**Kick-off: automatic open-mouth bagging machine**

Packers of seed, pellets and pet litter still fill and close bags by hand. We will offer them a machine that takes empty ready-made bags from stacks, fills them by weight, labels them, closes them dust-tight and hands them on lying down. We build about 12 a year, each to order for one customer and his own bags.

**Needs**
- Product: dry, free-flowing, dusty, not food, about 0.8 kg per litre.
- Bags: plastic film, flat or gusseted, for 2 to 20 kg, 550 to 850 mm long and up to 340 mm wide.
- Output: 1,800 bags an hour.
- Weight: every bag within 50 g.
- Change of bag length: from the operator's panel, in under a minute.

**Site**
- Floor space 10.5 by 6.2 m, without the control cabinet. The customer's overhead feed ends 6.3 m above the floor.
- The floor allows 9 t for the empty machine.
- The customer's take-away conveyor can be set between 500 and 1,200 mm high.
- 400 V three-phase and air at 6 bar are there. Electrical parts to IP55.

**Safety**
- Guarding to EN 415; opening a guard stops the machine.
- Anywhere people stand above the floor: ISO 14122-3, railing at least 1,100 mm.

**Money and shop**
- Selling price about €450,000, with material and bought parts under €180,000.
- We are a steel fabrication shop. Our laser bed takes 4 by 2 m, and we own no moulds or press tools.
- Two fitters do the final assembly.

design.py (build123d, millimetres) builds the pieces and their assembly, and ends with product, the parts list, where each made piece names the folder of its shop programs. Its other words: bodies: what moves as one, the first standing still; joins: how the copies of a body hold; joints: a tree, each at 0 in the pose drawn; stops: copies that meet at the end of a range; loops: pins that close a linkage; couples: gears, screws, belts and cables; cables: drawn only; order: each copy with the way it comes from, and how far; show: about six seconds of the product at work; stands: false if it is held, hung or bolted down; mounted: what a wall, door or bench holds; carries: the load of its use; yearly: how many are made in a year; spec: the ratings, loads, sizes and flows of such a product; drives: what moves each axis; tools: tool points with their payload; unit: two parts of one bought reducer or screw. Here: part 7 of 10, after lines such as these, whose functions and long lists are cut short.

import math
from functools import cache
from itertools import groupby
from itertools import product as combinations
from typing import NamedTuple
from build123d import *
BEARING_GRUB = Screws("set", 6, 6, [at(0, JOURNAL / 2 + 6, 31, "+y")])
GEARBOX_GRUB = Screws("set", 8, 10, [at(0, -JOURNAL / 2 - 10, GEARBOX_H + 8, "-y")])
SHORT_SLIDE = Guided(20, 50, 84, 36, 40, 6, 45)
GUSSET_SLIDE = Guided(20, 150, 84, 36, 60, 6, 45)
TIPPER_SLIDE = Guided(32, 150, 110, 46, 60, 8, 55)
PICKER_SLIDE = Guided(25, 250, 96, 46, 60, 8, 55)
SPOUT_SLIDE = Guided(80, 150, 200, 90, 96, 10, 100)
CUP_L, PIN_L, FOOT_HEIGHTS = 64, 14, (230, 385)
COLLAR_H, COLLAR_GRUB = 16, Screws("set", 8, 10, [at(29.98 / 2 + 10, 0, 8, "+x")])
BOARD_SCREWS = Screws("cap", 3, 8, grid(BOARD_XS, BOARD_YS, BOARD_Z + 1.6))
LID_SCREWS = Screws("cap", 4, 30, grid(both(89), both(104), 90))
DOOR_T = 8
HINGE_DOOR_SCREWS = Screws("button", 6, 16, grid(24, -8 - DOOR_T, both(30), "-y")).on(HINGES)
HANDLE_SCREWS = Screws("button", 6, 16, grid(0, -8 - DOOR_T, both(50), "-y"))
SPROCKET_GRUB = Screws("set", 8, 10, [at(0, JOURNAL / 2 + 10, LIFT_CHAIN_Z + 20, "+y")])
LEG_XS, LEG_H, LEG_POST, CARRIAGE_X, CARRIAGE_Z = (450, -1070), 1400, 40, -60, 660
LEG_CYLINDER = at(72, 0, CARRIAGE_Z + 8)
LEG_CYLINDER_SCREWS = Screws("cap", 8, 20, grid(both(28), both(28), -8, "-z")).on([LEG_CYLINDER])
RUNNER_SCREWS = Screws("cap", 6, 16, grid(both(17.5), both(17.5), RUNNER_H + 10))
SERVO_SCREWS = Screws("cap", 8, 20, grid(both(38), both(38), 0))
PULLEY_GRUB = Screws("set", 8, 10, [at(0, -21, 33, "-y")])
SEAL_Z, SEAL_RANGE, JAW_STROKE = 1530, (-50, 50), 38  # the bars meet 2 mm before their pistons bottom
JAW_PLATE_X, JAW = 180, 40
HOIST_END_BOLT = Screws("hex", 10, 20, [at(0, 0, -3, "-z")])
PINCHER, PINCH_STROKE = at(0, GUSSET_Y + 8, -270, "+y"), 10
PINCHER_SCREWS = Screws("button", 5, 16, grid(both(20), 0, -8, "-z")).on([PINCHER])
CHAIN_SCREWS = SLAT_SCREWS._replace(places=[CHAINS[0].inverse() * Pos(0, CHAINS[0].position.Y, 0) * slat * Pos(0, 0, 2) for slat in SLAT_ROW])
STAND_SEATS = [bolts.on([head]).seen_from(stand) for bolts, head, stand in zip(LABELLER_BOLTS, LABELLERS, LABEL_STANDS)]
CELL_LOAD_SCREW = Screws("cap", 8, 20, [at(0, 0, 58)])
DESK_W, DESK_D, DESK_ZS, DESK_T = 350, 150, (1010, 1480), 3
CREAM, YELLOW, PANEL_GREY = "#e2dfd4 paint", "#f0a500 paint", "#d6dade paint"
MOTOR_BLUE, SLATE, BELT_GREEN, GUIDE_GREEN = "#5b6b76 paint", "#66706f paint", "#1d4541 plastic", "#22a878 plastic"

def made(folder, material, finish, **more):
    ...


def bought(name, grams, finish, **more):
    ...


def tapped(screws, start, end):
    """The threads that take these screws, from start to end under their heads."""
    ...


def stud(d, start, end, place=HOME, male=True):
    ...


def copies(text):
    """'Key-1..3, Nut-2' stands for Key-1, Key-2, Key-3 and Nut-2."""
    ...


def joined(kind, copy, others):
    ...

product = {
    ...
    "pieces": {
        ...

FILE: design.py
        "Hinge post leaf": bought("guard door friction hinge 100 x 70 with 90 degree stop", 110, "#b4b6b8 paint"),
        "Hinge door leaf": bought("guard door friction hinge 100 x 70 with 90 degree stop", 90, "#b4b6b8 paint", threads=tapped(HINGE_DOOR_SCREWS._replace(places=HINGE_DOOR_SCREWS.places[2:4]), DOOR_T, DOOR_T+8)),
        "Button screw M6x16": {"bought": "ISO7380 M6x16"},
        "Door tag": bought("coded door magnet 10 x 8", 4.5, "blackened steel"),
        "Door handle": bought("bridge handle 100 mm, polyamide, M6 inserts", 45, "black plastic", threads=tapped(HANDLE_SCREWS, DOOR_T, 20)),
        "Lift base": made("lift_base", "mild steel S235", CREAM),
        "Lift motor shelf": made("lift_motor_shelf", "mild steel S235", CREAM),
        "Lift yoke": made("lift_yoke", "mild steel S235", CREAM),
        "Spine": made("spine", "mild steel S235", CREAM),
        "Support motor side": made("support_motor_side", "mild steel S235", CREAM),
        "Support bearing side": made("support_bearing_side", "mild steel S235", CREAM),
        "Support bed": made("support_bed", "mild steel S235", CREAM),
        "Take up lug": made("take_up_lug", "mild steel S235", "#b4b6b8 paint"),
        "Belt guide": made("belt_guide", "mild steel S235", CREAM),
        "Linear bush": bought("flanged linear ball bush LMF30, sealed", 470, "steel"),
        "Cap screw M6x20": {"bought": "ISO4762 M6x20"},
        "Stop collar": bought("set collar DIN 705 A 30", 100, "blackened steel", threads=tapped(COLLAR_GRUB, 2.5, 10)),
        "Lift column": bought("hardened guide shaft 30 h6 with M16 stud", 4000, "chrome", threads=[stud(16, 0, -18)]),
        "Set screw M8x10": {"bought": "ISO4026 M8x10"},
        "Bearing housing": bought("two-bolt flange bearing PCJTY25, sealed", 430, SLATE),
        "Bearing insert": bought("two-bolt flange bearing PCJTY25, sealed", 110, "steel", threads=tapped(BEARING_GRUB, 1.5, 6)),
        "Bolt M10x20": {"bought": "ISO4017 M10x20"},
        "Lead nut": bought("lead screw Tr30x6 with machined ends and flanged bronze nut", 600, "bronze"),
        "Driven lift screw": bought("lead screw Tr30x6 with machined ends and flanged bronze nut", 4200, "steel"),
        "Lift screw": bought("lead screw Tr30x6 with machined ends and flanged bronze nut", 3600, "steel"),
        "Set screw M6x6": {"bought": "ISO4026 M6x6"},
        "Lift sprocket": bought("sprocket 08B 19 teeth, bore 25 with set screw", 420, "steel", threads=tapped(SPROCKET_GRUB, 0, 10)),
        "Lift chain": bought("roller chain 08B-1", 6500, "blackened steel"),
        "Lift shoe": bought("spring chain tensioner for 08B with a grooved shoe, side mounting", 260, GUIDE_GREEN),
        "Cap screw M6x12": {"bought": "ISO4762 M6x12"},
        "Key": bought("parallel key DIN 6885 A 8x7x40", 17, "steel"),
        "Lift gearmotor": bought("helical-worm gear motor 400 V 0.55 kW 10:1 with brake and absolute encoder, IP55, hollow shaft 25", 16000, MOTOR_BLUE),
        "Lift output": bought("helical-worm gear motor 400 V 0.55 kW 10:1 with brake and absolute encoder, IP55, hollow shaft 25", 1000, "steel", threads=tapped(GEARBOX_GRUB, 0, 10)),
        "Cap screw M8x20": {"bought": "ISO4762 M8x20"},
        "Support drum": made("support_drum", "mild steel S235", SLATE),
        "Large drum disc": made("large_drum_disc", "mild steel S235", SLATE),
        "Drive stub": made("drive_stub", "mild steel S235", SLATE),
        "Idle stub": made("idle_stub", "mild steel S235", SLATE),
        "Take up strap": made("take_up_strap", "mild steel S235", "zinc steel"),
        "Cap screw M10x30": {"bought": "ISO4762 M10x30"},
        "Support gearmotor": bought("helical-worm gear motor 400 V 1.1 kW 7.5:1, IP55, hollow shaft 25", 21000, MOTOR_BLUE),
        "Support output": bought("helical-worm gear motor 400 V 1.1 kW 7.5:1, IP55, hollow shaft 25", 1000, "steel", threads=tapped(GEARBOX_GRUB, 0, 10)),
        "Bolt M10x60": {"bought": "ISO4017 M10x60"},
        "Support belt": bought("PVC conveyor belt 300 x 3 with a laced joint, green", 2600, BELT_GREEN, material="rubber", flexible=True),
        "Discharge tie": made("discharge_tie", "mild steel S235", CREAM),
        "Upright tie": made("upright_tie", "mild steel S235", CREAM),
        "Leg tie": made("leg_tie", "mild steel S235", CREAM),
        "Discharge motor side": made("discharge_motor_side", "mild steel S235", CREAM),
        "Discharge bearing side": made("discharge_bearing_side", "mild steel S235", CREAM),
        "Discharge bed": made("discharge_bed", "mild steel S235", CREAM),
        "Leg carriage": made("leg_carriage", "mild steel S235", CREAM),
        "Leg shelf": made("leg_shelf", "mild steel S235", CREAM),
        "Leg web": made("leg_web", "mild steel S235", CREAM),
        "Outer upright": made("outer_upright", "mild steel S235", CREAM),
        "Inner upright": made("inner_upright", "mild steel S235", CREAM),
        "Upright gusset": made("upright_gusset", "mild steel S235", CREAM),
        "Box plate": made("box_plate", "mild steel S235", CREAM),
        "Tipper post": made("tipper_post", "mild steel S235", CREAM),
        "Tipper shelf": made("tipper_shelf", "mild steel S235", CREAM),
        "Slope rib": made("slope_rib", "mild steel S235", CREAM),
        "Sloping plate": made("sloping_plate", "mild steel S235", CREAM),
        "Leg foot": made("leg_foot", "mild steel S235", CREAM),
        "Leg post": made("leg_post", "mild steel S235", CREAM),
        "Leg roller": bought("stud track roller 52, M12, sealed", 520, "blackened steel", threads=[stud(12, 0, -8)]),
        "Leg cylinder": bought("pneumatic balancing cylinder 63 x 650, ISO 15552, with a regulator set to 2.5 bar", 4200, "aluminium", threads=tapped(LEG_CYLINDER_SCREWS.seen_from(LEG_CYLINDER), 8, 26)),
        "Leg rod": bought("pneumatic balancing cylinder 63 x 650, ISO 15552, with a regulator set to 2.5 bar", 2100, "chrome", threads=[stud(16, -CARRIAGE_Z-2, -CARRIAGE_Z-8)]),
        "Discharge drum": made("discharge_drum", "mild steel S235", "#b89420 paint"),
        "Small drum disc": made("small_drum_disc", "mild steel S235", SLATE),
        "Belt gearmotor": bought("helical-worm gear motor 400 V 0.55 kW 15:1, IP55, hollow shaft 25", 15000, MOTOR_BLUE),
        "Belt output": bought("helical-worm gear motor 400 V 0.55 kW 15:1, IP55, hollow shaft 25", 1000, "steel", threads=tapped(GEARBOX_GRUB, 0, 10)),
        "Nose drum": made("nose_drum", "mild steel S235", "#b89420 paint"),
        "Tension plate": made("tension_plate", "mild steel S235", "#b4b6b8 paint"),
        "Bolt M8x16": {"bought": "ISO4017 M8x16"},
        "Discharge belt": bought("PVC conveyor belt 600 x 3 with a laced joint, green", 7500, BELT_GREEN, material="rubber", flexible=True),
        "Edge strip": made("edge_strip", "HDPE", GUIDE_GREEN),
        "Button screw M5x16": {"bought": "ISO7380 M5x16"},
        "Top bar": made("top_bar", "mild steel S235", CREAM),
        "Bar rod": made("bar_rod", "mild steel S235", "#b4b6b8 paint"),
        "Low bar": made("low_bar", "mild steel S235", CREAM),
        "Tipper cylinder": bought("guided pneumatic cylinder 32 x 150, 6 bar, cushioned, with reed switches", 2266, "aluminium"),
        "Tipper yoke": bought("guided pneumatic cylinder 32 x 150, 6 bar, cushioned, with reed switches", 1133, "steel", threads=tapped(TIPPER_SLIDE.yoke_screws(0, 0), 0, TIPPER_SLIDE.face-2)),
        "Cap screw M8x55": {"bought": "ISO4762 M8x55"},
        "Tipping bar": made("tipping_bar", "mild steel S235", CREAM),
        "Drum pad": made("drum_pad", "mild steel S235", CREAM),
        "Drum arm": made("drum_arm", "mild steel S235", CREAM),
        "Drum handle": made("drum_handle", "mild steel S235", CREAM),
        "Drum lid": made("drum_lid", "mild steel S235", CREAM),
        "Drum shell": made("drum_shell", "mild steel S235", CREAM),
        "Drum rim": made("drum_rim", "mild steel S235", CREAM),
        "Junction box": bought("junction box 200 x 230 x 90, IP66, with clear lid", 700, PANEL_GREY, threads=tapped(BOARD_SCREWS, 1.6, 10)+tapped(LID_SCREWS, 20, 32)),
        "Sensor board": made("sensor_board", "FR4", "green"),
        "Cap screw M3x8": {"bought": "ISO4762 M3x8"},
        "Junction lid": bought("junction box lid 200 x 230, clear polycarbonate", 220, "clear", material="PC"),
        "Cap screw M4x30": {"bought": "ISO4762 M4x30"},
        "Lying bag": bought("filled gusseted bag, 5 kg", 5000, "#e8c020 plastic", prop=True, material="HDPE"),
        "Standing bag": bought("filled gusseted bag, 5 kg, upright", 5000, "#2a2622 plastic", prop=True, material="HDPE"),
        "Servo shelf": made("servo_shelf", "mild steel S235", CREAM),
        "Idler shelf": made("idler_shelf", "mild steel S235", CREAM),
        "Rail": bought("profile rail guide size 25, wiped runner, end buffers", 4300, "steel"),
        "Runner": bought("profile rail guide size 25, wiped runner, end buffers", 560, "steel", threads=tapped(RUNNER_SCREWS, 10, 20)),
        "Hanger": made("hanger", "mild steel S235", CREAM),
        "Runner pad": made("runner_pad", "mild steel S235", CREAM),
        "Hanger arm": made("hanger_arm", "mild steel S235", CREAM),
        "Beam pad": made("beam_pad", "mild steel S235", CREAM),
        "Portal tie": made("portal_tie", "mild steel S235", CREAM),
        "Belt lug": made("belt_lug", "mild steel S235", CREAM),
        "Cap screw M6x16": {"bought": "ISO4762 M6x16"},
        "Front beam": made("front_beam", "aluminium 6063-T6", "aluminium"),
        "Rear beam": made("rear_beam", "aluminium 6063-T6", "aluminium"),
        "Short cylinder": bought("guided pneumatic cylinder 20 x 50, 6 bar, cushioned, with reed switches", 600, "aluminium"),
        "Short yoke": bought("guided pneumatic cylinder 20 x 50, 6 bar, cushioned, with reed switches", 300, "steel", threads=tapped(SHORT_SLIDE.yoke_screws(0, 0), 0, SHORT_SLIDE.face-2)),
        "Cap screw M6x45": {"bought": "ISO4762 M6x45"},
        "Grip bar": made("grip_bar", "stainless steel 304", "stainless steel"),
        "Grip strip": bought("rubber edge profile for 4 mm sheet, ribbed, 340 long", 35, "black rubber", material="rubber"),
        "Holder plate": made("holder_plate", "mild steel S235", "zinc steel"),
        "Cup": bought("bellows suction cup 40 NBR on a spring stem M10", 60, "black rubber", threads=[stud(10, 0, -8)]),
        "Servo": bought("servo motor 2 kW 400 V with brake, absolute encoder and planetary gearbox 10:1", 11000, "black paint", threads=tapped(SERVO_SCREWS, 10, 26)),
        "Servo shaft": bought("servo motor 2 kW 400 V with brake, absolute encoder and planetary gearbox 10:1", 330, "steel"),
        "Drive pulley": bought("timing pulley AT10, 24 teeth, keyed, with set screw", 420, "aluminium", threads=tapped(PULLEY_GRUB, -10, 10)),
        "Idler stud": bought("idler pulley AT10, 24 teeth, on an eccentric tensioning stud M16", 260, "steel", threads=[stud(16, 0, -10)]),
        "Idler pulley": bought("idler pulley AT10, 24 teeth, on an eccentric tensioning stud M16", 400, "aluminium"),
        "Toothed belt": bought("endless toothed belt 32 AT10, steel cords", 420, "#e4e4e6 plastic", material="rubber", flexible=True),
        "Belt clamp": bought("clamping plate for toothed belt 32 AT10", 60, "aluminium"),
        "Hoist plate": made("hoist_plate", "mild steel S235", CREAM),
        "Head beam": made("head_beam", "mild steel S235", CREAM),
        "Head carrier": made("head_carrier", "mild steel S235", CREAM),
        "Guide bush": bought("flanged plain guide bush 30 x 130, bronze with graphite", 1100, "bronze"),
        "Hoist screw": bought("lead screw Tr30x6 with machined ends and flanged bronze nut", 1500, "steel", threads=tapped(HOIST_END_BOLT, 5, 24)),
        "Height gearmotor": bought("helical-worm gear motor 400 V 0.25 kW 15:1 with brake and absolute encoder, IP55, hollow shaft 25", 11000, MOTOR_BLUE),
        "Height output": bought("helical-worm gear motor 400 V 0.25 kW 15:1 with brake and absolute encoder, IP55, hollow shaft 25", 1000, "steel", threads=tapped(GEARBOX_GRUB, 0, 10)),
        "Hoist washer": made("hoist_washer", "mild steel S235", "zinc steel"),
        "Hoist column": bought("hardened guide shaft 30 h6 with M16 stud, short", 2400, "chrome", threads=[stud(16, 0, -18)]),
        "Exit plate": made("exit_plate", "mild steel S235", CREAM),
        "Exit horn": made("exit_horn", "mild steel S235", CREAM),
        "Head top": made("head_top", "mild steel S235", CREAM),
        "Head cheek": made("head_cheek", "mild steel S235", CREAM),
        "Jaw plate": made("jaw_plate", "mild steel S235", CREAM),
        "Head tie": made("head_tie", "mild steel S235", CREAM),
        "Sealing bar": made("sealing_bar", "aluminium 6063-T6", "aluminium"),
        "Heater": bought("cartridge heater 10 x 380, 230 V 600 W, with thermocouple and thermal cut-out", 150, "stainless steel"),
        "Set screw M5x12": {"bought": "ISO4026 M5x12"},
        "Jaw cylinder": bought("compact pneumatic cylinder 63 x 40, ISO 21287, 6 bar, reed switches", 900, "aluminium"),
        "Jaw rod": bought("compact pneumatic cylinder 63 x 40, ISO 21287, 6 bar, reed switches", 270, "chrome", threads=[stud(10, JAW_PLATE_X-JAW-JAW_STROKE, JAW_PLATE_X-JAW-JAW_STROKE+11)]),
        "Cap screw M8x100": {"bought": "ISO4762 M8x100"},
        "Presser blade": made("presser_blade", "stainless steel 304", "stainless steel"),
        "Exit shelf": made("exit_shelf", "mild steel S235", CREAM),
        "Exit bracket": made("exit_bracket", "mild steel S235", CREAM),
        "Pinch spindle": made("pinch_spindle", "mild steel S235", CREAM),
        "Pinch disc": made("pinch_disc", "mild steel S235", CREAM),
        "Exit gearmotor": bought("helical-worm gear motor 400 V 0.18 kW 7.5:1, IP55, hollow shaft 25", 10000, MOTOR_BLUE),
        "Exit output": bought("helical-worm gear motor 400 V 0.18 kW 7.5:1, IP55, hollow shaft 25", 1000, "steel", threads=tapped(GEARBOX_GRUB, 0, 10)),
        "Pinch stud": bought("rubber pinch roller 92 on a ball-bearing spindle M12", 1300, "#e4e4e6 plastic", threads=[stud(12, 0, -8)]),
        "Pinch roller": bought("rubber pinch roller 92 on a ball-bearing spindle M12", 200, "#e4e4e6 plastic"),
        "Spout bridge": made("spout_bridge", "mild steel S235", CREAM),
        "Spout cylinder": bought("guided pneumatic cylinder 80 x 150, 6 bar, cushioned, with reed switches and 2 kN spring-applied rod lock", 12000, "aluminium"),
        "Spout yoke": bought("guided pneumatic cylinder 80 x 150, 6 bar, cushioned, with reed switches and 2 kN spring-applied rod lock", 5000, "steel", threads=tapped(SPOUT_SLIDE.yoke_screws(0, 0), 0, SPOUT_SLIDE.face-2)),
        "Cap screw M10x100": {"bought": "ISO4762 M10x100"},
        "Spout carrier": made("spout_carrier", "stainless steel 304", "stainless steel"),
        "Throat": made("throat", "stainless steel 304", "stainless steel"),
        "Cylinder lug": made("cylinder_lug", "stainless steel 304", "stainless steel"),
        "Shell": made("shell", "stainless steel 304", "stainless steel"),
        "Shell lever": made("shell_lever", "stainless steel 304", "stainless steel"),
        "Shell ear": made("shell_ear", "stainless steel 304", "stainless steel"),
        "Pivot screw": bought("shoulder screw 12 x 14 with short M10 thread, stainless", 28, "stainless steel", threads=[stud(10, 0, -8)]),
        "Swing cylinder": bought("pneumatic cylinder 40 x 50, ISO 21287, 6 bar, swivel eye, reed switches", 560, "aluminium"),
        "Swing rod": bought("pneumatic cylinder 40 x 50, ISO 21287, 6 bar, swivel eye, reed switches", 130, "chrome"),
        "Cross rod": bought("link rod with two ball-bearing rod ends 12, short", 110, "steel"),
        "Slotted plate": made("slotted_plate", "mild steel S235", CREAM),
        "Clamp shelf": made("clamp_shelf", "mild steel S235", CREAM),
        "Gusset cylinder": bought("guided pneumatic cylinder 20 x 150, 6 bar, cushioned, with reed switches", 1133, "aluminium"),
        "Gusset yoke": bought("guided pneumatic cylinder 20 x 150, 6 bar, cushioned, with reed switches", 566, "steel", threads=tapped(GUSSET_SLIDE.yoke_screws(0, 0), 0, GUSSET_SLIDE.face-2)),
        "Gusset arm": made("gusset_arm", "aluminium 5052-H32", "aluminium"),
        "Pincher": bought("pneumatic gripper cylinder 16 x 10 with toothed rubber pads, 6 bar", 130, "aluminium", threads=tapped(PINCHER_SCREWS.seen_from(PINCHER), 8, 18)),
        "Pincher jaw": bought("pneumatic gripper cylinder 16 x 10 with toothed rubber pads, 6 bar", 30, "steel"),
        "Clamp bar": made("clamp_bar", "stainless steel 304", "stainless steel"),
        "Clamp pad": made("clamp_pad", "rubber NBR", "black rubber"),
        "Opener shelf": made("opener_shelf", "mild steel S235", CREAM),
        "Annex cheek": made("annex_cheek", "mild steel S235", CREAM),
        "Near annex post": made("near_annex_post", "mild steel S235", CREAM),
        "Far annex post": made("far_annex_post", "mild steel S235", CREAM),
        "Annex beam": made("annex_beam", "mild steel S235", CREAM),
        "Placer motor plate": made("placer_motor_plate", "mild steel S235", CREAM),
        "Placer shaft": made("placer_shaft", "mild steel S235", CREAM),
        "Placer rocker": made("placer_rocker", "mild steel S235", CREAM),
        "Placer arm": made("placer_arm", "mild steel S235", CREAM),
        "Placer cup bar": made("placer_cup_bar", "mild steel S235", CREAM),
        "Placer crank": made("placer_crank", "mild steel S235", CREAM),
        "Placer gearmotor": bought("helical-worm gear motor 400 V 0.75 kW 30:1 with brake and encoder, IP55, hollow shaft 25", 20000, MOTOR_BLUE),
        "Placer output": bought("helical-worm gear motor 400 V 0.75 kW 30:1 with brake and encoder, IP55, hollow shaft 25", 1000, "steel", threads=tapped(GEARBOX_GRUB, 0, 10)),
        "Placer rod": bought("link rod with two ball-bearing rod ends 12, long", 340, "steel"),
        "Annex wall": made("annex_wall", "mild steel S235", CREAM),
        "Annex window": made("annex_window", "PC", "clear"),
        "Button screw M4x10": {"bought": "ISO7380 M4x10"},
        "Annex front": made("annex_front", "mild steel S235", CREAM),
        "Annex back": made("annex_back", "mild steel S235", CREAM),
        "Annex roof": made("annex_roof", "mild steel S235", CREAM),
        "Rating plate": made("rating_plate", "aluminium 5052-H32", "aluminium"),
        "Jog station": bought("hold-to-run station for the placer, two buttons, 24 V, IP65", 300, SLATE),
        "Near lane side": made("near_lane_side", "mild steel S235", CREAM),
        "Lane sill": made("lane_sill", "mild steel S235", CREAM),
        "Tower cheek": made("tower_cheek", "mild steel S235", CREAM),
        "Lane tie": made("lane_tie", "mild steel S235", CREAM),
        "Half tie": made("half_tie", "mild steel S235", CREAM),
        "Tower centre": made("tower_centre", "mild steel S235", CREAM),
        "Lane centre": made("lane_centre", "mild steel S235", CREAM),
        "Far lane side": made("far_lane_side", "mild steel S235", CREAM),
        "Lane bed": made("lane_bed", "mild steel S235", CREAM),
        "Placer table": made("placer_table", "mild steel S235", CREAM),
        "Tower bar": made("tower_bar", "mild steel S235", CREAM),
        "Picker mount": made("picker_mount", "mild steel S235", CREAM),
        "Filter shelf": made("filter_shelf", "mild steel S235", CREAM),
        "Foot lug": made("foot_lug", "mild steel S235", CREAM),
        "Lane guide": made("lane_guide", "stainless steel 304", "stainless steel"),
        "Button screw M5x10": {"bought": "ISO7380 M5x10"},
        "Lane bridge": made("lane_bridge", "mild steel S235", CREAM),
        "Label bridge": made("label_bridge", "mild steel S235", PANEL_GREY),
        "Short foot": bought("levelling foot 110 with floor-fixing hole and M24 spindle", 1600, "zinc steel", threads=[stud(24, 30, FOOT_HEIGHTS[0])]),
        "Lane drum": made("lane_drum", "mild steel S235", SLATE),
        "Lane belt": bought("elastic PU belt 120 x 3, olive, welded in place 2 % short", 1100, "#4a4530 plastic", material="rubber", flexible=True),
        "Slat drive shaft": made("slat_drive_shaft", "mild steel S235", SLATE),
        "Slat shaft": made("slat_shaft", "mild steel S235", SLATE),
        "Sprocket": made("sprocket", "mild steel S235", SLATE),
        "Slat gearmotor": bought("helical-worm gear motor 400 V 0.37 kW 15:1 with brake, IP55, hollow shaft 25", 16000, MOTOR_BLUE),
        "Slat output": bought("helical-worm gear motor 400 V 0.37 kW 15:1 with brake, IP55, hollow shaft 25", 1000, "steel", threads=tapped(GEARBOX_GRUB, 0, 10)),
        "Slat shoe": bought("spring chain tensioner for 08B with a curved shoe, base mounting", 220, GUIDE_GREEN),
        "Slat chain": bought("roller chain 08B-1 with tapped attachments", 3100, "blackened steel", threads=tapped(CHAIN_SCREWS, 2, 12)),
        "Slat": made("slat", "aluminium 6063-T6", "aluminium"),
        "Picker cylinder": bought("guided pneumatic cylinder 25 x 250, 6 bar, cushioned, with reed switches", 2400, "aluminium"),
        "Picker yoke": bought("guided pneumatic cylinder 25 x 250, 6 bar, cushioned, with reed switches", 1200, "steel", threads=tapped(PICKER_SLIDE.yoke_screws(0, 0), 0, PICKER_SLIDE.face-2)),
        "Picker arm": made("picker_arm", "aluminium 5052-H32", "aluminium"),
        "Long cup": bought("bellows suction cup 40 NBR on a long spring stem M10", 260, "black rubber", threads=[stud(10, 0, -8)]),
        "Cover post": made("cover_post", "mild steel S235", CREAM),
        "Tower cover": made("tower_cover", "mild steel S235", CREAM),
        "Vacuum valve": bought("vacuum valve 3/2 G1 24 V with vacuum switch", 2600, "aluminium"),
        "Vacuum filter": bought("vacuum valve 3/2 G1 24 V with vacuum switch", 900, "black paint"),
        "Manifold": bought("vacuum manifold G1 1/2 with dial gauge", 1500, "zinc steel"),
        "Near label stand": bought("labeller column stand with handwheel slide", 14000, "zinc steel", threads=tapped(STAND_SEATS[0], 12, 28)),
        "Far label stand": bought("labeller column stand with handwheel slide and arm", 14000, "zinc steel", threads=tapped(STAND_SEATS[1], 12, 28)),
        "Labeller": bought("print-and-apply labeller 230 V 300 W", 19000, "aluminium"),
        "Label printer": bought("print-and-apply labeller 230 V 300 W", 3000, "black paint"),
        "Supply reel": bought("print-and-apply labeller 230 V 300 W", 600, "#e4e4e6 plastic"),
        "Rewind reel": bought("print-and-apply labeller 230 V 300 W", 450, "#e4e4e6 plastic"),
        "Reel hub": bought("print-and-apply labeller 230 V 300 W", 700, "black paint"),
        "Magazine tie": made("magazine_tie", "mild steel S235", CREAM),
        "Near stack wall": made("near_stack_wall", "mild steel S235", CREAM),

        "Near stack side": made("near_stack_side", "mild steel S235", CREAM),
        "Far stack wall": made("far_stack_wall", "mild steel S235", CREAM),
        "Far stack side": made("far_stack_side", "mild steel S235", CREAM),
        "Near stack bed": made("near_stack_bed", "mild steel S235", CREAM),
        "Far stack bed": made("far_stack_bed", "mild steel S235", CREAM),
        "Near magazine wall": made("near_magazine_wall", "mild steel S235", CREAM),
        "Far magazine wall": made("far_magazine_wall", "mild steel S235", CREAM),
        "End box cheek": made("end_box_cheek", "mild steel S235", CREAM),
        "End box": made("end_box", "mild steel S235", CREAM),
        "Shutter rail": made("shutter_rail", "mild steel S235", CREAM),
        "Shutter slat": made("shutter_slat", "mild steel S235", "#8a5a1e paint"),
        "Levelling foot": bought("levelling foot 110 with floor-fixing hole and long M24 spindle", 2200, "zinc steel", threads=[stud(24, 30, FOOT_HEIGHTS[1])]),
        "Stack drum": made("stack_drum", "mild steel S235", CREAM),
        "Stack gearmotor": bought("helical-worm gear motor 400 V 0.37 kW 60:1, IP55, hollow shaft 25", 12000, MOTOR_BLUE),
        "Stack output": bought("helical-worm gear motor 400 V 0.37 kW 60:1, IP55, hollow shaft 25", 1000, "steel", threads=tapped(GEARBOX_GRUB, 0, 10)),
        "Near stack belt": bought("elastic PU belt 60 x 3, green, long, welded in place 2 % short", 1000, GUIDE_GREEN, material="rubber", flexible=True),
        "Far stack belt": bought("elastic PU belt 60 x 3, green, short, welded in place 2 % short", 850, GUIDE_GREEN, material="rubber", flexible=True),
        "Magazine box": bought("terminal box 140 x 220 x 65, IP66", 600, PANEL_GREY),
        "Cap screw M5x70": {"bought": "ISO4762 M5x70"},
        "Bag stack": bought("stack of empty gusseted bags", 2500, "#2a2622 plastic", prop=True, material="HDPE"),
        "Column foot": made("column_foot", "mild steel S235", CREAM),
        "Column": made("column", "mild steel S235", CREAM),
        "Long gusset": made("long_gusset", "mild steel S235", CREAM),
        "Short gusset": made("short_gusset", "mild steel S235", CREAM),
        "Column head": made("column_head", "mild steel S235", CREAM),
        "Left girder": made("left_girder", "mild steel S235", CREAM),
        "Joist": made("joist", "mild steel S235", CREAM),
        "Right girder": made("right_girder", "mild steel S235", CREAM),
        "End channel": made("end_channel", "mild steel S235", CREAM),
        "Side channel": made("side_channel", "mild steel S235", CREAM),
        "Front deck": made("front_deck", "mild steel S235", CREAM),
        "Middle deck": made("middle_deck", "mild steel S235", CREAM),
        "Rear deck": made("rear_deck", "mild steel S235", CREAM),
        "Pump stand": made("pump_stand", "mild steel S235", CREAM),
        "Railing foot": made("railing_foot", "mild steel S235", YELLOW),
        "Railing post": made("railing_post", "mild steel S235", YELLOW),
        "End bar": made("end_bar", "mild steel S235", YELLOW),
        "Side bar": made("side_bar", "mild steel S235", YELLOW),
        "End toe board": made("end_toe_board", "mild steel S235", YELLOW),
        "Side toe board": made("side_toe_board", "mild steel S235", YELLOW),
        "Bolt M10x25": {"bought": "ISO4017 M10x25"},
        "Side brace": made("side_brace", "mild steel S235", CREAM),
        "Rear brace": made("rear_brace", "mild steel S235", CREAM),
        "Brace plate": made("brace_plate", "mild steel S235", CREAM),
        "Vacuum pump": bought("rotary vane vacuum pump 100 m3/h with 2.2 kW motor, 400 V", 75000, PANEL_GREY),
        "Pump grille": bought("rotary vane vacuum pump 100 m3/h with 2.2 kW motor, 400 V", 40, "black plastic"),
        "Funnel base": made("funnel_base", "mild steel S235", CREAM),
        "Outlet tube": made("outlet_tube", "mild steel S235", CREAM),
        "Low funnel side": made("low_funnel_side", "mild steel S235", CREAM),
        "Low funnel end": made("low_funnel_end", "mild steel S235", CREAM),
        "Low funnel lid": made("low_funnel_lid", "mild steel S235", CREAM),
        "Air stand": made("air_stand", "mild steel S235", CREAM),
        "Air unit": bought("air service unit G1/2 with gauge, pressure switch and 24 V dump valve", 2200, "aluminium"),
        "Drop tube": made("drop_tube", "mild steel S235", CREAM),
        "Chute plate": made("chute_plate", "mild steel S235", CREAM),
        "Chute rod": made("chute_rod", "mild steel S235", CREAM),
        "Funnel flange": made("funnel_flange", "mild steel S235", CREAM),
        "Funnel right": made("funnel_right", "mild steel S235", CREAM),
        "Funnel outer": made("funnel_outer", "mild steel S235", CREAM),
        "Funnel inner": made("funnel_inner", "mild steel S235", CREAM),
        "Funnel left": made("funnel_left", "mild steel S235", CREAM),
        "Neck flange": made("neck_flange", "mild steel S235", CREAM),
        "Weigher base": made("weigher_base", "mild steel S235", CREAM),
        "Closed side": made("closed_side", "mild steel S235", CREAM),
        "Cell seat": made("cell_seat", "mild steel S235", CREAM),
        "Housing back": made("housing_back", "mild steel S235", CREAM),
        "Housing belly": made("housing_belly", "mild steel S235", CREAM),
        "Hatch side": made("hatch_side", "mild steel S235", CREAM),
        "Feeder end": made("feeder_end", "mild steel S235", CREAM),
        "Feeder motor side": made("feeder_motor_side", "mild steel S235", CREAM),
        "Dosing bed": made("dosing_bed", "mild steel S235", CREAM),
        "Feeder bearing side": made("feeder_bearing_side", "mild steel S235", CREAM),
        "Bucket side": made("bucket_side", "stainless steel 304", "stainless steel"),
        "Bucket end": made("bucket_end", "stainless steel 304", "stainless steel"),
        "Bucket ledge": made("bucket_ledge", "stainless steel 304", "stainless steel"),
        "Bucket lug": made("bucket_lug", "stainless steel 304", "stainless steel"),
        "Flap": made("flap", "stainless steel 304", "stainless steel"),
        "Flap ear": made("flap_ear", "stainless steel 304", "stainless steel"),
        "Flap screw": bought("shoulder screw 12 x 4 with short M10 thread, stainless", 20, "stainless steel", threads=[stud(10, 0, -5)]),
        "Cell bar": made("cell_bar", "mild steel S235", CREAM),
        "Load cell": bought("bending-beam load cell 50 kg, 350 ohm, IP67, with overload stop and damper", 500, "stainless steel", threads=tapped(CELL_LOAD_SCREW, 12, 30)),
        "Cap screw M8x45": {"bought": "ISO4762 M8x45"},
        "Bolt M8x20": {"bought": "ISO4017 M8x20"},
        "Dosing drum": made("dosing_drum", "mild steel S235", SLATE),
        "Dosing gearmotor": bought("helical-worm gear motor 400 V 0.55 kW 25:1, IP55, hollow shaft 25", 15000, MOTOR_BLUE),
        "Dosing output": bought("helical-worm gear motor 400 V 0.55 kW 25:1, IP55, hollow shaft 25", 1000, "steel", threads=tapped(GEARBOX_GRUB, 0, 10)),
        "Dosing belt": bought("elastic PU food-grade belt 320 x 3, white, welded in place 2 % short", 1500, "#e4e4e6 plastic", material="rubber", flexible=True),
        "Feeder lid": made("feeder_lid", "mild steel S235", CREAM),
        "Inlet skirt": made("inlet_skirt", "mild steel S235", CREAM),
        "Gate mount": made("gate_mount", "mild steel S235", CREAM),
        "Gate hood": made("gate_hood", "mild steel S235", CREAM),
        "Gate hood end": made("gate_hood_end", "mild steel S235", CREAM),
        "Gate blade": made("gate_blade", "stainless steel 304", "stainless steel"),
        "Hatch": made("hatch", "mild steel S235", CREAM),
        "Summing board": made("summing_board", "FR4", "green"),
        "Hopper flange": made("hopper_flange", "mild steel S235", CREAM),
        "Hopper back": made("hopper_back", "mild steel S235", CREAM),
        "Hopper saddle": made("hopper_saddle", "mild steel S235", CREAM),
        "Hopper end": made("hopper_end", "mild steel S235", CREAM),
        "Hopper slope": made("hopper_slope", "mild steel S235", CREAM),
        "Pedestal foot": made("pedestal_foot", "mild steel S235", CREAM),
        "Pedestal column": made("pedestal_column", "mild steel S235", CREAM),
        "Desk floor": made("desk_floor", "mild steel S235", PANEL_GREY),
        "Desk back": made("desk_back", "mild steel S235", PANEL_GREY),
        "Desk end": made("desk_end", "mild steel S235", PANEL_GREY),
        "Desk frame": made("desk_frame", "mild steel S235", PANEL_GREY),
        "Entry grommet": bought("rubber cable grommet 28", 5, "black rubber", material="rubber"),
        "Desk door": made("desk_door", "mild steel S235", PANEL_GREY),
        "Panel": bought("operator panel 6 inch, 24 V 8 W, IP65", 700, "#e4e4e6 plastic"),
        "Screen": bought("operator panel 6 inch, 24 V 8 W, IP65", 20, "#3c464a plastic"),
        "Black button": bought("push button 22 mm, 24 V, one contact", 25, "black plastic", threads=[stud(22, 0, -14)]),
        "White button": bought("illuminated push button 22 mm, 24 V", 25, "#e4e4e6 plastic", threads=[stud(22, 0, -14)]),
        "Stop button": bought("emergency stop button 22 mm, two forced-opening contacts", 45, "#c0281e plastic", threads=[stud(22, 0, -14)]),
        "Button nut": bought("ring nut M22 x 1", 4, "black plastic", threads=[stud(22, -DESK_T, -DESK_T-7, male=False)]),
        "Long tray": made("long_tray", "galvanised steel DX51D", "zinc steel"),
        "Cross tray": made("cross_tray", "galvanised steel DX51D", "zinc steel"),
        "Connector box": bought("connector box 600 x 760, IP55, with heavy-duty sockets, valve terminals and remote inputs", 32000, PANEL_GREY),
        "Valve island": bought("valve island with twelve 5/2 valve or vacuum ejector slices, 24 V 10 W, fieldbus and sensor inputs, IP65", 700, SLATE),
        "Cap screw M5x12": {"bought": "ISO4762 M5x12"},
        "Cable clamp": bought("block clamp for cable bundles, polypropylene", 60, GUIDE_GREEN),
        "Photocell": bought("diffuse photoelectric sensor M18 x 1, 24 V PNP", 50, "chrome", threads=[stud(18, 0, -14)]),
        "Grommet": bought("rubber cable grommet 80", 30, "black rubber", material="rubber"),
        "Level probe": bought("capacitive level sensor M18 x 1, 24 V PNP", 50, "chrome", threads=[stud(18, 0, -14)]),
    },
    "bodies": {
        "frame": [],
        "door 1": copies("Button screw M6x16-1..6, Button screw M6x16-25..26, Door handle-1, Door tag-1..2, Exit door-1, Hinge door leaf-1..3"),
        "door 2": copies("Button screw M6x16-7..12, Button screw M6x16-27..28, Door handle-2, Door tag-3..4, Exit door-2, Hinge door leaf-4..6"),
        "door 3": copies("Button screw M6x16-13..18, Button screw M6x16-29..30, Door handle-3, Door tag-5..6, Hinge door leaf-7..9, Sealer door-1"),
        "door 4": copies("Button screw M6x16-19..24, Button screw M6x16-31..32, Door handle-4, Door tag-7..8, Hinge door leaf-10..12, Sealer door-2"),
        "belt lift": copies("Bar rod-1..3, Bearing housing-5..19, Bearing insert-20, Belt gearmotor-1, Belt guide-1..9, Bolt M10x20-9..22, Bolt M10x60-1..10, Bolt M8x16-1..10, Box plate-1, "
            "Button screw M5x16-1..3, Button screw M6x10-17..18, Button screw M6x10-57, Cap screw M10x30-1..16, Cap screw M3x8-1..6, Cap screw M4x30-1..4, Cap screw M5x12-21..22, "
            "Cap screw M6x20-1..17, Cap screw M8x20-5..32, Cap screw M8x55-1..2, Discharge bearing side-1, Discharge bed-1, Discharge belt-1, Discharge motor side-1, Discharge tie-1, "
            "Drum arm-1, Drum handle-1, Drum pad-1, Edge strip-1, Idle stub-16, Inner upright-1, Junction box-1, Junction lid-1, Lead nut-1..4, Leg carriage-1..2, Leg cylinder-1..2, "
            "Leg roller-1..8, Leg shelf-1..2, Leg tie-1, Leg web-1..2, Lift yoke-1..2, Linear bush-1..3, Low bar-1, Lying bag-1, Outer upright-1, Photocell-1, Sensor board-1, "
            "Set screw M6x6-20, Slope rib-1..2, Sloping plate-1, Spine-1..2, Standing bag-1..4, Support bearing side-1..4, Support bed-1..4, Support belt-1..4, Support gearmotor-1..4, "
            "Support motor side-1..4, Take up lug-1..10, Take up strap-1..8, Tension plate-1..2, Tipper cylinder-1, Tipper post-1, Tipper shelf-1, Top bar-1, Upright gusset-1, "
            "Upright tie-1, Valve island-11"),
        "lift screw 1": copies("Bearing insert-1, Driven lift screw-1, Key-1, Lift output-1, Lift sprocket-1, Set screw M6x6-1, Set screw M8x10-3, Set screw M8x10-7"),
        "lift screw 2": copies("Bearing insert-2, Lift screw-1, Lift sprocket-2, Set screw M6x6-2, Set screw M8x10-4"),
        "lift screw 3": copies("Bearing insert-3, Lift screw-2, Lift sprocket-3, Set screw M6x6-3, Set screw M8x10-5"),
        "lift screw 4": copies("Bearing insert-4, Lift screw-3, Lift sprocket-4, Set screw M6x6-4, Set screw M8x10-6"),
        "support drum 1": copies("Bearing insert-5, Drive stub-1, Idle stub-1, Key-2, Large drum disc-1, Large drum disc-5, Set screw M6x6-5, Set screw M8x10-8, Support drum-1, Support output-1"),
        "support drum 2": copies("Bearing insert-6, Drive stub-2, Idle stub-2, Key-3, Large drum disc-2, Large drum disc-6, Set screw M6x6-6, Set screw M8x10-9, Support drum-2, Support output-2"),
        "support drum 3": copies("Bearing insert-7, Drive stub-3, Idle stub-3, Key-4, Large drum disc-3, Large drum disc-7, Set screw M6x6-7, Set screw M8x10-10, Support drum-3, Support output-3"),
        "support drum 4": copies("Bearing insert-8, Drive stub-4, Idle stub-4, Key-5, Large drum disc-4, Large drum disc-8, Set screw M6x6-8, Set screw M8x10-11, Support drum-4, Support output-4"),
        "support idler 1": copies("Bearing insert-9, Bearing insert-13, Idle stub-5, Idle stub-9, Large drum disc-9, Large drum disc-13, Set screw M6x6-9, Set screw M6x6-13, Support drum-5"),
        "support idler 2": copies("Bearing insert-10, Bearing insert-14, Idle stub-6, Idle stub-10, Large drum disc-10, Large drum disc-14, Set screw M6x6-10, Set screw M6x6-14, Support drum-6"),
        "support idler 3": copies("Bearing insert-11, Bearing insert-15, Idle stub-7, Idle stub-11, Large drum disc-11, Large drum disc-15, Set screw M6x6-11, Set screw M6x6-15, Support drum-7"),
        "support idler 4": copies("Bearing insert-12, Bearing insert-16, Idle stub-8, Idle stub-12, Large drum disc-12, Large drum disc-16, Set screw M6x6-12, Set screw M6x6-16, Support drum-8"),
        "discharge drum": copies("Bearing insert-17, Belt output-1, Discharge drum-1, Drive stub-5, Idle stub-13, Key-6, Set screw M6x6-17, Set screw M8x10-12, Small drum disc-1..2"),
        "discharge nose": copies("Bearing insert-18..19, Idle stub-14..15, Nose drum-1, Set screw M6x6-18..19, Small drum disc-3..4"),
        "tipper": copies("Cap screw M8x20-33..34, Tipper yoke-1, Tipping bar-1"),
        "turning drum": copies("Bearing housing-20, Bolt M10x20-23..24, Drum lid-1, Drum rim-1, Drum shell-1"),
        "transfer": copies("Beam pad-1..5, Belt clamp-1, Belt lug-1, Cap screw M5x12-9..12, Cap screw M6x16-1..20, Cap screw M6x20-38..61, Cap screw M6x45-1..28, Front beam-1, Hanger-1..5, "
            "Hanger arm-1..5, Portal tie-1..2, Rear beam-1, Runner-1..5, Runner pad-1..5, Short cylinder-1..14, Valve island-5..6"),
        "grip 1": copies("Cap screw M6x16-21..22, Grip bar-1, Grip strip-1, Short yoke-1"),
        "grip 2": copies("Cap screw M6x16-23..24, Grip bar-2, Grip strip-2, Short yoke-2"),
        "grip 3": copies("Cap screw M6x16-25..26, Grip bar-3, Grip strip-3, Short yoke-3"),
        "grip 4": copies("Cap screw M6x16-27..28, Grip bar-4, Grip strip-4, Short yoke-4"),
        "grip 5": copies("Cap screw M6x16-29..30, Grip bar-5, Grip strip-5, Short yoke-5"),
        "grip 6": copies("Cap screw M6x16-31..32, Grip bar-6, Grip strip-6, Short yoke-6"),
        "grip 7": copies("Cap screw M6x16-33..34, Grip bar-7, Grip strip-7, Short yoke-7"),
        "grip 8": copies("Cap screw M6x16-35..36, Grip bar-8, Grip strip-8, Short yoke-8"),
        "grip 9": copies("Cap screw M6x16-37..38, Grip bar-9, Grip strip-9, Short yoke-9"),
        "grip 10": copies("Cap screw M6x16-39..40, Grip bar-10, Grip strip-10, Short yoke-10"),
        "grip 11": copies("Cap screw M6x16-41..42, Grip bar-11, Grip strip-11, Short yoke-11"),
        "grip 12": copies("Cap screw M6x16-43..44, Grip bar-12, Grip strip-12, Short yoke-12"),
        "holder 1": copies("Cap screw M6x16-45..46, Cup-1..2, Holder plate-1, Short yoke-13"),
        "holder 2": copies("Cap screw M6x16-47..48, Cup-3..4, Holder plate-2, Short yoke-14"),
        "transfer pulley": copies("Drive pulley-1, Servo shaft-1, Set screw M8x10-13"),
        "transfer idler": copies("Idler pulley-1"),
        "seal height": copies("Button screw M6x10-59, Cable clamp-1..5, Cap screw M5x12-1..8, Cap screw M6x12-33..42, Cap screw M6x16-53..68, Cap screw M6x20-62..71, Cap screw M6x45-29..32, "
            "Cap screw M8x100-1..32, Cap screw M8x55-3..4, Exit horn-1..2, Exit plate-1, Guide bush-1..4, Head beam-1, Head carrier-1, Head cheek-1..8, Head tie-1..8, Head top-1..4, "
            "Jaw cylinder-1..16, Jaw plate-1..8, Lead nut-5, Short cylinder-15..16, Tipper cylinder-2, Valve island-1..4"),
        "height screw": copies("Bolt M10x20-25, Height output-1, Hoist screw-1, Hoist washer-1, Key-7, Set screw M8x10-14"),
        "jaw 1": copies("Heater-1, Jaw rod-1..2, Sealing bar-1, Set screw M5x12-1"),
        "jaw 2": copies("Heater-2, Jaw rod-3..4, Sealing bar-2, Set screw M5x12-2"),
        "jaw 3": copies("Heater-3, Jaw rod-5..6, Sealing bar-3, Set screw M5x12-3"),
        "jaw 4": copies("Heater-4, Jaw rod-7..8, Sealing bar-4, Set screw M5x12-4"),
        "jaw 5": copies("Heater-5, Jaw rod-9..10, Sealing bar-5, Set screw M5x12-5"),
        "jaw 6": copies("Heater-6, Jaw rod-11..12, Sealing bar-6, Set screw M5x12-6"),
        "jaw 7": copies("Heater-7, Jaw rod-13..14, Sealing bar-7, Set screw M5x12-7"),
        "jaw 8": copies("Heater-8, Jaw rod-15..16, Sealing bar-8, Set screw M5x12-8"),
        "presser 1": copies("Cap screw M6x16-49..50, Presser blade-1, Short yoke-15"),
        "presser 2": copies("Cap screw M6x16-51..52, Presser blade-2, Short yoke-16"),
        "exit lift": copies("Cap screw M8x20-43..48, Exit bracket-1, Exit gearmotor-1, Exit shelf-1, Pinch stud-1, Tipper yoke-2"),
        "pinch drive": copies("Drive stub-6, Exit output-1, Key-8, Pinch disc-1, Pinch spindle-1, Set screw M8x10-17"),
        "pinch idler": copies("Pinch roller-1"),
        "spout lift": copies("Cap screw M10x30-17..18, Cap screw M5x12-13..20, Cap screw M6x45-33..48, Cap screw M8x20-49..56, Clamp shelf-1..4, Cylinder lug-1..4, Gusset cylinder-1..4, "
            "Pivot screw-1..12, Short cylinder-17..20, Slotted plate-1..4, Spout carrier-1, Spout yoke-1, Throat-1..2, Valve island-7..10"),
        "shell 1": copies("Pivot screw-13, Pivot screw-17, Shell-1, Shell ear-1, Shell lever-1..2"),
        "shell 2": copies("Pivot screw-14, Pivot screw-18, Shell-2, Shell ear-2, Shell lever-3..4"),
        "shell 3": copies("Pivot screw-15, Pivot screw-19, Shell-3, Shell ear-3, Shell lever-5..6"),
        "shell 4": copies("Pivot screw-16, Pivot screw-20, Shell-4, Shell ear-4, Shell lever-7..8"),
        "shell barrel 1": copies("Swing cylinder-1"),
        "shell barrel 2": copies("Swing cylinder-2"),
        "shell barrel 3": copies("Swing cylinder-3"),
        "shell barrel 4": copies("Swing cylinder-4"),
        "shell piston 1": copies("Swing rod-1"),
        "shell piston 2": copies("Swing rod-2"),
        "shell piston 3": copies("Swing rod-3"),
        "shell piston 4": copies("Swing rod-4"),
        "cross rod 1": copies("Cross rod-1"),
        "cross rod 2": copies("Cross rod-2"),
        "gusset slide 1": copies("Button screw M5x16-4..5, Cap screw M6x16-69..70, Gusset arm-1, Gusset yoke-1, Pincher-1"),
        "gusset slide 2": copies("Button screw M5x16-6..7, Cap screw M6x16-71..72, Gusset arm-2, Gusset yoke-2, Pincher-2"),
        "gusset slide 3": copies("Button screw M5x16-8..9, Cap screw M6x16-73..74, Gusset arm-3, Gusset yoke-3, Pincher-3"),
        "gusset slide 4": copies("Button screw M5x16-10..11, Cap screw M6x16-75..76, Gusset arm-4, Gusset yoke-4, Pincher-4"),
        "gusset jaw 1": copies("Pincher jaw-1"),
        "gusset jaw 2": copies("Pincher jaw-2"),
        "gusset jaw 3": copies("Pincher jaw-3"),
        "gusset jaw 4": copies("Pincher jaw-4"),
        "bag clamp 1": copies("Cap screw M6x16-77..78, Clamp bar-1, Clamp pad-1, Short yoke-17"),
        "bag clamp 2": copies("Cap screw M6x16-79..80, Clamp bar-2, Clamp pad-2, Short yoke-18"),
        "bag clamp 3": copies("Cap screw M6x16-81..82, Clamp bar-3, Clamp pad-3, Short yoke-19"),
        "bag clamp 4": copies("Cap screw M6x16-83..84, Clamp bar-4, Clamp pad-4, Short yoke-20"),
        "opener 1": copies("Cap screw M6x16-85..86, Clamp bar-5, Cup-5..6, Short yoke-21"),
        "opener 2": copies("Cap screw M6x16-87..88, Clamp bar-6, Cup-7..8, Short yoke-22"),
        "placer": copies("Bearing insert-21..22, Cup-9..12, Idle stub-17..18, Pivot screw-22, Placer arm-1..2, Placer cup bar-1..2, Placer rocker-1, Placer shaft-1, Set screw M6x6-21..22"),
        "placer crank": copies("Drive stub-7, Key-9, Pivot screw-21, Placer crank-1, Placer output-1, Set screw M8x10-18"),
        "placer rod": copies("Placer rod-1"),
        "lane drum": copies("Bearing insert-23, Belt output-2, Drive stub-8, Idle stub-19, Key-10, Lane drum-1, Set screw M6x6-23, Set screw M8x10-19, Small drum disc-5..6"),
        "lane idler": copies("Bearing insert-24..25, Idle stub-20..21, Lane drum-2, Set screw M6x6-24..25, Small drum disc-7..8"),
        "slat drive 1": copies("Bearing insert-26, Drive stub-9, Idle stub-22, Key-11, Set screw M6x6-26, Set screw M8x10-20, Slat drive shaft-1, Slat output-1, Sprocket-1..2"),
        "slat drive 2": copies("Bearing insert-27, Drive stub-10, Idle stub-23, Key-12, Set screw M6x6-27, Set screw M8x10-21, Slat drive shaft-2, Slat output-2, Sprocket-3..4"),
        "slat idler 1": copies("Bearing insert-28, Bearing insert-34, Idle stub-24, Idle stub-30, Set screw M6x6-28, Set screw M6x6-34, Slat shaft-1, Sprocket-5..6"),
        "slat idler 2": copies("Bearing insert-29, Bearing insert-35, Idle stub-25, Idle stub-31, Set screw M6x6-29, Set screw M6x6-35, Slat shaft-2, Sprocket-7..8"),
        "slat idler 3": copies("Bearing insert-30, Bearing insert-36, Idle stub-26, Idle stub-32, Set screw M6x6-30, Set screw M6x6-36, Slat shaft-3, Sprocket-9..10"),
        "slat idler 4": copies("Bearing insert-31, Bearing insert-37, Idle stub-27, Idle stub-33, Set screw M6x6-31, Set screw M6x6-37, Slat shaft-4, Sprocket-11..12"),
        "slat idler 5": copies("Bearing insert-32, Bearing insert-38, Idle stub-28, Idle stub-34, Set screw M6x6-32, Set screw M6x6-38, Slat shaft-5, Sprocket-13..14"),
        "slat idler 6": copies("Bearing insert-33, Bearing insert-39, Idle stub-29, Idle stub-35, Set screw M6x6-33, Set screw M6x6-39, Slat shaft-6, Sprocket-15..16"),
        "picker 1": copies("Cap screw M8x20-73..74, Long cup-1..2, Picker arm-1, Picker yoke-1"),
        "picker 2": copies("Cap screw M8x20-75..76, Long cup-3..4, Picker arm-2, Picker yoke-2"),
        "stack drum 1": copies("Bearing insert-40, Drive stub-11, Idle stub-36, Key-13, Set screw M6x6-40, Set screw M8x10-22, Small drum disc-9, Small drum disc-11, Stack drum-1, Stack output-1"),
        "stack drum 2": copies("Bearing insert-41, Drive stub-12, Idle stub-37, Key-14, Set screw M6x6-41, Set screw M8x10-23, Small drum disc-10, Small drum disc-12, Stack drum-2, Stack output-2"),
        "stack idler 1": copies("Bearing insert-42, Bearing insert-44, Idle stub-38, Idle stub-40, Set screw M6x6-42, Set screw M6x6-44, Small drum disc-13, Small drum disc-15, Stack drum-3"),
        "stack idler 2": copies("Bearing insert-43, Bearing insert-45, Idle stub-39, Idle stub-41, Set screw M6x6-43, Set screw M6x6-45, Small drum disc-14, Small drum disc-16, Stack drum-4"),
        "flap 1": copies("Flap-1, Flap ear-1, Pivot screw-27"),
        "flap 2": copies("Flap-2, Flap ear-2, Pivot screw-28"),
        "flap 3": copies("Flap-3, Flap ear-3, Pivot screw-29"),
        "flap 4": copies("Flap-4, Flap ear-4, Pivot screw-30"),
        "flap barrel 1": copies("Swing cylinder-5"),
        "flap barrel 2": copies("Swing cylinder-6"),
        "flap barrel 3": copies("Swing cylinder-7"),
        "flap barrel 4": copies("Swing cylinder-8"),
        "flap piston 1": copies("Swing rod-5"),
        "flap piston 2": copies("Swing rod-6"),
        "flap piston 3": copies("Swing rod-7"),
        "flap piston 4": copies("Swing rod-8"),
        "dosing drum 1": copies("Bearing insert-46, Dosing drum-1, Dosing output-1, Drive stub-13, Idle stub-42, Key-15, Set screw M6x6-46, Set screw M8x10-24, Small drum disc-17..18"),
        "dosing idler 1": copies("Bearing insert-47..48, Dosing drum-2, Idle stub-43..44, Set screw M6x6-47..48, Small drum disc-19..20"),
        "dosing drum 2": copies("Bearing insert-49, Dosing drum-3, Dosing output-2, Drive stub-14, Idle stub-45, Key-16, Set screw M6x6-49, Set screw M8x10-25, Small drum disc-21..22"),
        "dosing idler 2": copies("Bearing insert-50..51, Dosing drum-4, Idle stub-46..47, Set screw M6x6-50..51, Small drum disc-23..24"),
        "dosing gate 1": copies("Cap screw M6x16-93..94, Gate blade-1, Short yoke-23"),
        "dosing gate 2": copies("Cap screw M6x16-95..96, Gate blade-2, Short yoke-24"),
    },
    "joins": [
        *joined("weld", "Corner post-1", "Body foot-1"),
        *joined("weld", "Corner post-2", "Body foot-3"),
        *joined("weld", "End post-1", "Body foot-2"),
        *joined("weld", "End post-2", "Body foot-4"),
        *joined("weld", "Middle leg-1", "Body foot-5"),
        *joined("weld", "Middle leg-2", "Body foot-6"),
        *joined("weld", "Rear sill-1", "Corner post-1, End post-1, Middle leg-1"),
        *joined("weld", "Front sill-1", "Corner post-2, End post-2, Middle leg-2"),
        *joined("weld", "End sill-1", "Corner post-1..2"),
        *joined("weld", "End sill-2", "End post-1..2"),
        *joined("weld", "Cross tie-1", "Front sill-1, Rear sill-1"),
        *joined("weld", "Cross tie-2", "Front sill-1, Rear sill-1"),
        *joined("weld", "Mullion-1", "Front sill-1"),
        *joined("weld", "Middle post-1", "Front sill-1"),
        *joined("weld", "Hinge stile-1", "Corner post-2, Front sill-1"),
        *joined("weld", "Plain stile-1", "Rear sill-1"),
        *joined("weld", "Plain stile-2", "Rear sill-1"),
        *joined("weld", "Plain stile-3", "Rear sill-1"),
        *joined("weld", "Plain stile-4", "Rear sill-1"),
        *joined("weld", "Plain stile-5", "Rear sill-1"),
        *joined("weld", "Plain stile-6", "Front sill-1"),
        *joined("weld", "Rear lintel-1", "Corner post-1, End post-1, Plain stile-1..5"),
        *joined("weld", "Front lintel-1", "Corner post-2, End post-2, Hinge stile-1, Middle post-1, Mullion-1, Plain stile-6"),
        *joined("weld", "End lintel-1", "Corner post-1..2"),
        *joined("weld", "End lintel-2", "End post-1..2"),
        *joined("weld", "Cross tie-3", "Front lintel-1, Rear lintel-1"),
        *joined("weld", "Cross tie-4", "Front lintel-1, Rear lintel-1"),
        *joined("weld", "Cross tie-5", "Front lintel-1, Rear lintel-1"),
        *joined("weld", "Funnel tie-1", "Front lintel-1, Rear lintel-1"),
        *joined("weld", "Funnel tie-2", "Front lintel-1, Rear lintel-1"),
        *joined("weld", "Eye pad-1", "End lintel-1"),
        *joined("weld", "Eye pad-2", "End lintel-2"),
        *joined("weld", "Eye pad-3", "End lintel-1"),
        *joined("weld", "Eye pad-4", "End lintel-2"),
        *joined("weld", "Lift base-1", "Front sill-1, Rear sill-1"),
        *joined("weld", "Lift base-2", "Front sill-1, Rear sill-1"),
        *joined("weld", "Lift motor shelf-1", "Plain stile-5"),
        *joined("weld", "Servo shelf-1", "Rear lintel-1"),
        *joined("weld", "Idler shelf-1", "Rear lintel-1"),
        *joined("weld", "Hoist plate-1", "Front lintel-1, Rear lintel-1"),
        *joined("weld", "Spout bridge-1", "Front lintel-1, Rear lintel-1"),
        *joined("weld", "Annex cheek-1", "Front lintel-1"),
        *joined("weld", "Annex cheek-2", "Front lintel-1"),
        *joined("weld", "Near annex post-1", "Annex cheek-1"),
        *joined("weld", "Far annex post-1", "Annex cheek-2"),
        *joined("weld", "Annex beam-1", "Far annex post-1, Near annex post-1"),
        *joined("weld", "Annex beam-2", "Far annex post-1, Near annex post-1"),
        *joined("weld", "Placer motor plate-1", "Annex beam-2, Front lintel-1"),
        *joined("weld", "Spine-1", "Lift yoke-1..2"),
        *joined("weld", "Spine-2", "Lift yoke-1..2"),
        *joined("weld", "Support motor side-1", "Spine-1"),
        *joined("weld", "Support motor side-2", "Spine-2"),
        *joined("weld", "Support motor side-3", "Spine-2"),
        *joined("weld", "Support motor side-4", "Spine-2"),
        *joined("weld", "Support bearing side-1", "Spine-2"),
        *joined("weld", "Support bearing side-2", "Spine-1"),
        *joined("weld", "Support bearing side-3", "Spine-1"),
        *joined("weld", "Support bearing side-4", "Spine-1"),
        *joined("weld", "Support bed-1", "Support bearing side-1, Support motor side-1"),
        *joined("weld", "Support bed-2", "Support bearing side-2, Support motor side-2"),
        *joined("weld", "Support bed-3", "Support bearing side-3, Support motor side-3"),
        *joined("weld", "Support bed-4", "Support bearing side-4, Support motor side-4"),
        *joined("weld", "Take up lug-1", "Support bearing side-1"),
        *joined("weld", "Take up lug-2", "Support motor side-2"),
        *joined("weld", "Take up lug-3", "Support motor side-3"),
        *joined("weld", "Take up lug-4", "Support motor side-4"),
        *joined("weld", "Take up lug-5", "Support motor side-1"),
        *joined("weld", "Take up lug-6", "Support bearing side-2"),
        *joined("weld", "Take up lug-7", "Support bearing side-3"),
        *joined("weld", "Take up lug-8", "Support bearing side-4"),
        *joined("weld", "Belt guide-1", "Support bed-1"),
        *joined("weld", "Belt guide-2", "Support bed-1"),
        *joined("weld", "Belt guide-3", "Support bed-2"),
        *joined("weld", "Belt guide-4", "Support bed-2"),
        *joined("weld", "Belt guide-5", "Support bed-3"),
        *joined("weld", "Belt guide-6", "Support bed-3"),
        *joined("weld", "Belt guide-7", "Support bed-4"),
        *joined("weld", "Belt guide-8", "Support bed-4"),
        *joined("weld", "Discharge tie-1", "Spine-1..2"),
        *joined("weld", "Upright tie-1", "Spine-1..2"),
        *joined("weld", "Leg tie-1", "Spine-1..2"),
        *joined("weld", "Discharge motor side-1", "Discharge tie-1, Leg tie-1, Upright tie-1"),
        *joined("weld", "Discharge bearing side-1", "Discharge tie-1, Leg tie-1, Upright tie-1"),
        *joined("weld", "Discharge bed-1", "Discharge bearing side-1, Discharge motor side-1"),
        *joined("weld", "Belt guide-9", "Discharge bed-1"),
        *joined("weld", "Leg carriage-1", "Leg tie-1"),
        *joined("weld", "Leg carriage-2", "Leg tie-1"),
        *joined("weld", "Leg shelf-1", "Leg carriage-1"),
        *joined("weld", "Leg shelf-2", "Leg carriage-2"),
        *joined("weld", "Leg web-1", "Leg carriage-1, Leg shelf-1"),
        *joined("weld", "Leg web-2", "Leg carriage-2, Leg shelf-2"),
        *joined("weld", "Outer upright-1", "Leg carriage-1"),
        *joined("weld", "Inner upright-1", "Upright tie-1"),
        *joined("weld", "Upright gusset-1", "Inner upright-1"),
        *joined("weld", "Box plate-1", "Inner upright-1"),
        *joined("weld", "Tipper post-1", "Discharge motor side-1"),
        *joined("weld", "Tipper shelf-1", "Tipper post-1"),
        *joined("weld", "Slope rib-1", "Discharge bearing side-1"),
        *joined("weld", "Slope rib-2", "Discharge bearing side-1"),
        *joined("weld", "Sloping plate-1", "Slope rib-1..2"),
        *joined("weld", "Large drum disc-1", "Support drum-1"),
        *joined("weld", "Large drum disc-2", "Support drum-2"),
        *joined("weld", "Large drum disc-3", "Support drum-3"),
        *joined("weld", "Large drum disc-4", "Support drum-4"),
        *joined("weld", "Large drum disc-5", "Support drum-1"),
        *joined("weld", "Large drum disc-6", "Support drum-2"),
        *joined("weld", "Large drum disc-7", "Support drum-3"),
        *joined("weld", "Large drum disc-8", "Support drum-4"),
        *joined("weld", "Drive stub-1", "Large drum disc-1"),
        *joined("weld", "Drive stub-2", "Large drum disc-2"),
        *joined("weld", "Drive stub-3", "Large drum disc-3"),
        *joined("weld", "Drive stub-4", "Large drum disc-4"),
        *joined("weld", "Idle stub-1", "Large drum disc-5"),
        *joined("weld", "Idle stub-2", "Large drum disc-6"),
        *joined("weld", "Idle stub-3", "Large drum disc-7"),
        *joined("weld", "Idle stub-4", "Large drum disc-8"),
        *joined("weld", "Large drum disc-9", "Support drum-5"),
        *joined("weld", "Large drum disc-10", "Support drum-6"),
        *joined("weld", "Large drum disc-11", "Support drum-7"),
        *joined("weld", "Large drum disc-12", "Support drum-8"),
        *joined("weld", "Large drum disc-13", "Support drum-5"),
        *joined("weld", "Large drum disc-14", "Support drum-6"),
        *joined("weld", "Large drum disc-15", "Support drum-7"),
        *joined("weld", "Large drum disc-16", "Support drum-8"),
        *joined("weld", "Idle stub-5", "Large drum disc-9"),
        *joined("weld", "Idle stub-6", "Large drum disc-10"),
        *joined("weld", "Idle stub-7", "Large drum disc-11"),
        *joined("weld", "Idle stub-8", "Large drum disc-12"),
        *joined("weld", "Idle stub-9", "Large drum disc-13"),
        *joined("weld", "Idle stub-10", "Large drum disc-14"),
        *joined("weld", "Idle stub-11", "Large drum disc-15"),
        *joined("weld", "Idle stub-12", "Large drum disc-16"),
        *joined("weld", "Small drum disc-1", "Discharge drum-1"),
        *joined("weld", "Small drum disc-2", "Discharge drum-1"),
        *joined("weld", "Drive stub-5", "Small drum disc-1"),
        *joined("weld", "Idle stub-13", "Small drum disc-2"),
        *joined("weld", "Small drum disc-3", "Nose drum-1"),
        *joined("weld", "Small drum disc-4", "Nose drum-1"),
        *joined("weld", "Idle stub-14", "Small drum disc-3"),
        *joined("weld", "Idle stub-15", "Small drum disc-4"),
        *joined("weld", "Take up lug-9", "Tension plate-1"),
        *joined("weld", "Take up lug-10", "Tension plate-2"),
        *joined("weld", "Bar rod-1", "Top bar-1"),
        *joined("weld", "Bar rod-2", "Top bar-1"),
        *joined("weld", "Bar rod-3", "Low bar-1"),
        *joined("weld", "Leg post-1", "Leg foot-1"),
        *joined("weld", "Leg post-2", "Leg foot-2"),
        *joined("weld", "Drum arm-1", "Drum pad-1"),
        *joined("weld", "Idle stub-16", "Drum arm-1"),
        *joined("weld", "Drum handle-1", "Idle stub-16"),
        *joined("weld", "Drum shell-1", "Drum lid-1"),
        *joined("weld", "Drum rim-1", "Drum shell-1"),
        *joined("weld", "Head carrier-1", "Head beam-1"),
        *joined("weld", "Exit plate-1", "Head beam-1"),
        *joined("weld", "Exit horn-1", "Exit plate-1"),
        *joined("weld", "Exit horn-2", "Exit plate-1"),
        *joined("weld", "Throat-1", "Spout carrier-1"),
        *joined("weld", "Throat-2", "Spout carrier-1"),
        *joined("weld", "Cylinder lug-1", "Spout carrier-1"),
        *joined("weld", "Cylinder lug-2", "Spout carrier-1"),
        *joined("weld", "Cylinder lug-3", "Spout carrier-1"),
        *joined("weld", "Cylinder lug-4", "Spout carrier-1"),
        *joined("weld", "Shell lever-1", "Shell-1"),
        *joined("weld", "Shell lever-2", "Shell-1"),
        *joined("weld", "Shell lever-3", "Shell-2"),
        *joined("weld", "Shell lever-4", "Shell-2"),
        *joined("weld", "Shell lever-5", "Shell-3"),
        *joined("weld", "Shell lever-6", "Shell-3"),
        *joined("weld", "Shell lever-7", "Shell-4"),
        *joined("weld", "Shell lever-8", "Shell-4"),
        *joined("weld", "Shell ear-1", "Shell-1"),
        *joined("weld", "Shell ear-2", "Shell-2"),
        *joined("weld", "Shell ear-3", "Shell-3"),
        *joined("weld", "Shell ear-4", "Shell-4"),
        *joined("weld", "Clamp shelf-1", "Slotted plate-1"),
        *joined("weld", "Clamp shelf-2", "Slotted plate-2"),
        *joined("weld", "Clamp shelf-3", "Slotted plate-3"),
        *joined("weld", "Clamp shelf-4", "Slotted plate-4"),
        *joined("weld", "Placer rocker-1", "Placer shaft-1"),
        *joined("weld", "Placer arm-1", "Placer shaft-1"),
        *joined("weld", "Placer arm-2", "Placer shaft-1"),
        *joined("weld", "Placer cup bar-1", "Placer arm-1"),
        *joined("weld", "Placer cup bar-2", "Placer arm-2"),
        *joined("weld", "Idle stub-17", "Placer shaft-1"),
        *joined("weld", "Idle stub-18", "Placer shaft-1"),
        *joined("weld", "Placer crank-1", "Drive stub-7"),
        *joined("weld", "Head cheek-1", "Head top-1"),
        *joined("weld", "Head cheek-2", "Head top-1"),
        *joined("weld", "Head cheek-3", "Head top-2"),
        *joined("weld", "Head cheek-4", "Head top-2"),
        *joined("weld", "Head cheek-5", "Head top-3"),
        *joined("weld", "Head cheek-6", "Head top-3"),
        *joined("weld", "Head cheek-7", "Head top-4"),
        *joined("weld", "Head cheek-8", "Head top-4"),
        *joined("weld", "Jaw plate-1", "Head cheek-1..2"),
        *joined("weld", "Jaw plate-2", "Head cheek-1..2"),
        *joined("weld", "Jaw plate-3", "Head cheek-3..4"),
        *joined("weld", "Jaw plate-4", "Head cheek-3..4"),
        *joined("weld", "Jaw plate-5", "Head cheek-5..6"),
        *joined("weld", "Jaw plate-6", "Head cheek-5..6"),
        *joined("weld", "Jaw plate-7", "Head cheek-7..8"),
        *joined("weld", "Jaw plate-8", "Head cheek-7..8"),
        *joined("weld", "Head tie-1", "Head cheek-1..2"),
        *joined("weld", "Head tie-2", "Head cheek-1..2"),
        *joined("weld", "Head tie-3", "Head cheek-3..4"),
        *joined("weld", "Head tie-4", "Head cheek-3..4"),
        *joined("weld", "Head tie-5", "Head cheek-5..6"),
        *joined("weld", "Head tie-6", "Head cheek-5..6"),
        *joined("weld", "Head tie-7", "Head cheek-7..8"),
        *joined("weld", "Head tie-8", "Head cheek-7..8"),
        *joined("weld", "Opener shelf-1", "Middle post-1, Plain stile-6"),
        *joined("weld", "Runner pad-1", "Hanger-1"),
        *joined("weld", "Runner pad-2", "Hanger-2"),
        *joined("weld", "Runner pad-3", "Hanger-3"),
        *joined("weld", "Runner pad-4", "Hanger-4"),
        *joined("weld", "Runner pad-5", "Hanger-5"),
        *joined("weld", "Hanger arm-1", "Hanger-1"),
        *joined("weld", "Hanger arm-2", "Hanger-2"),
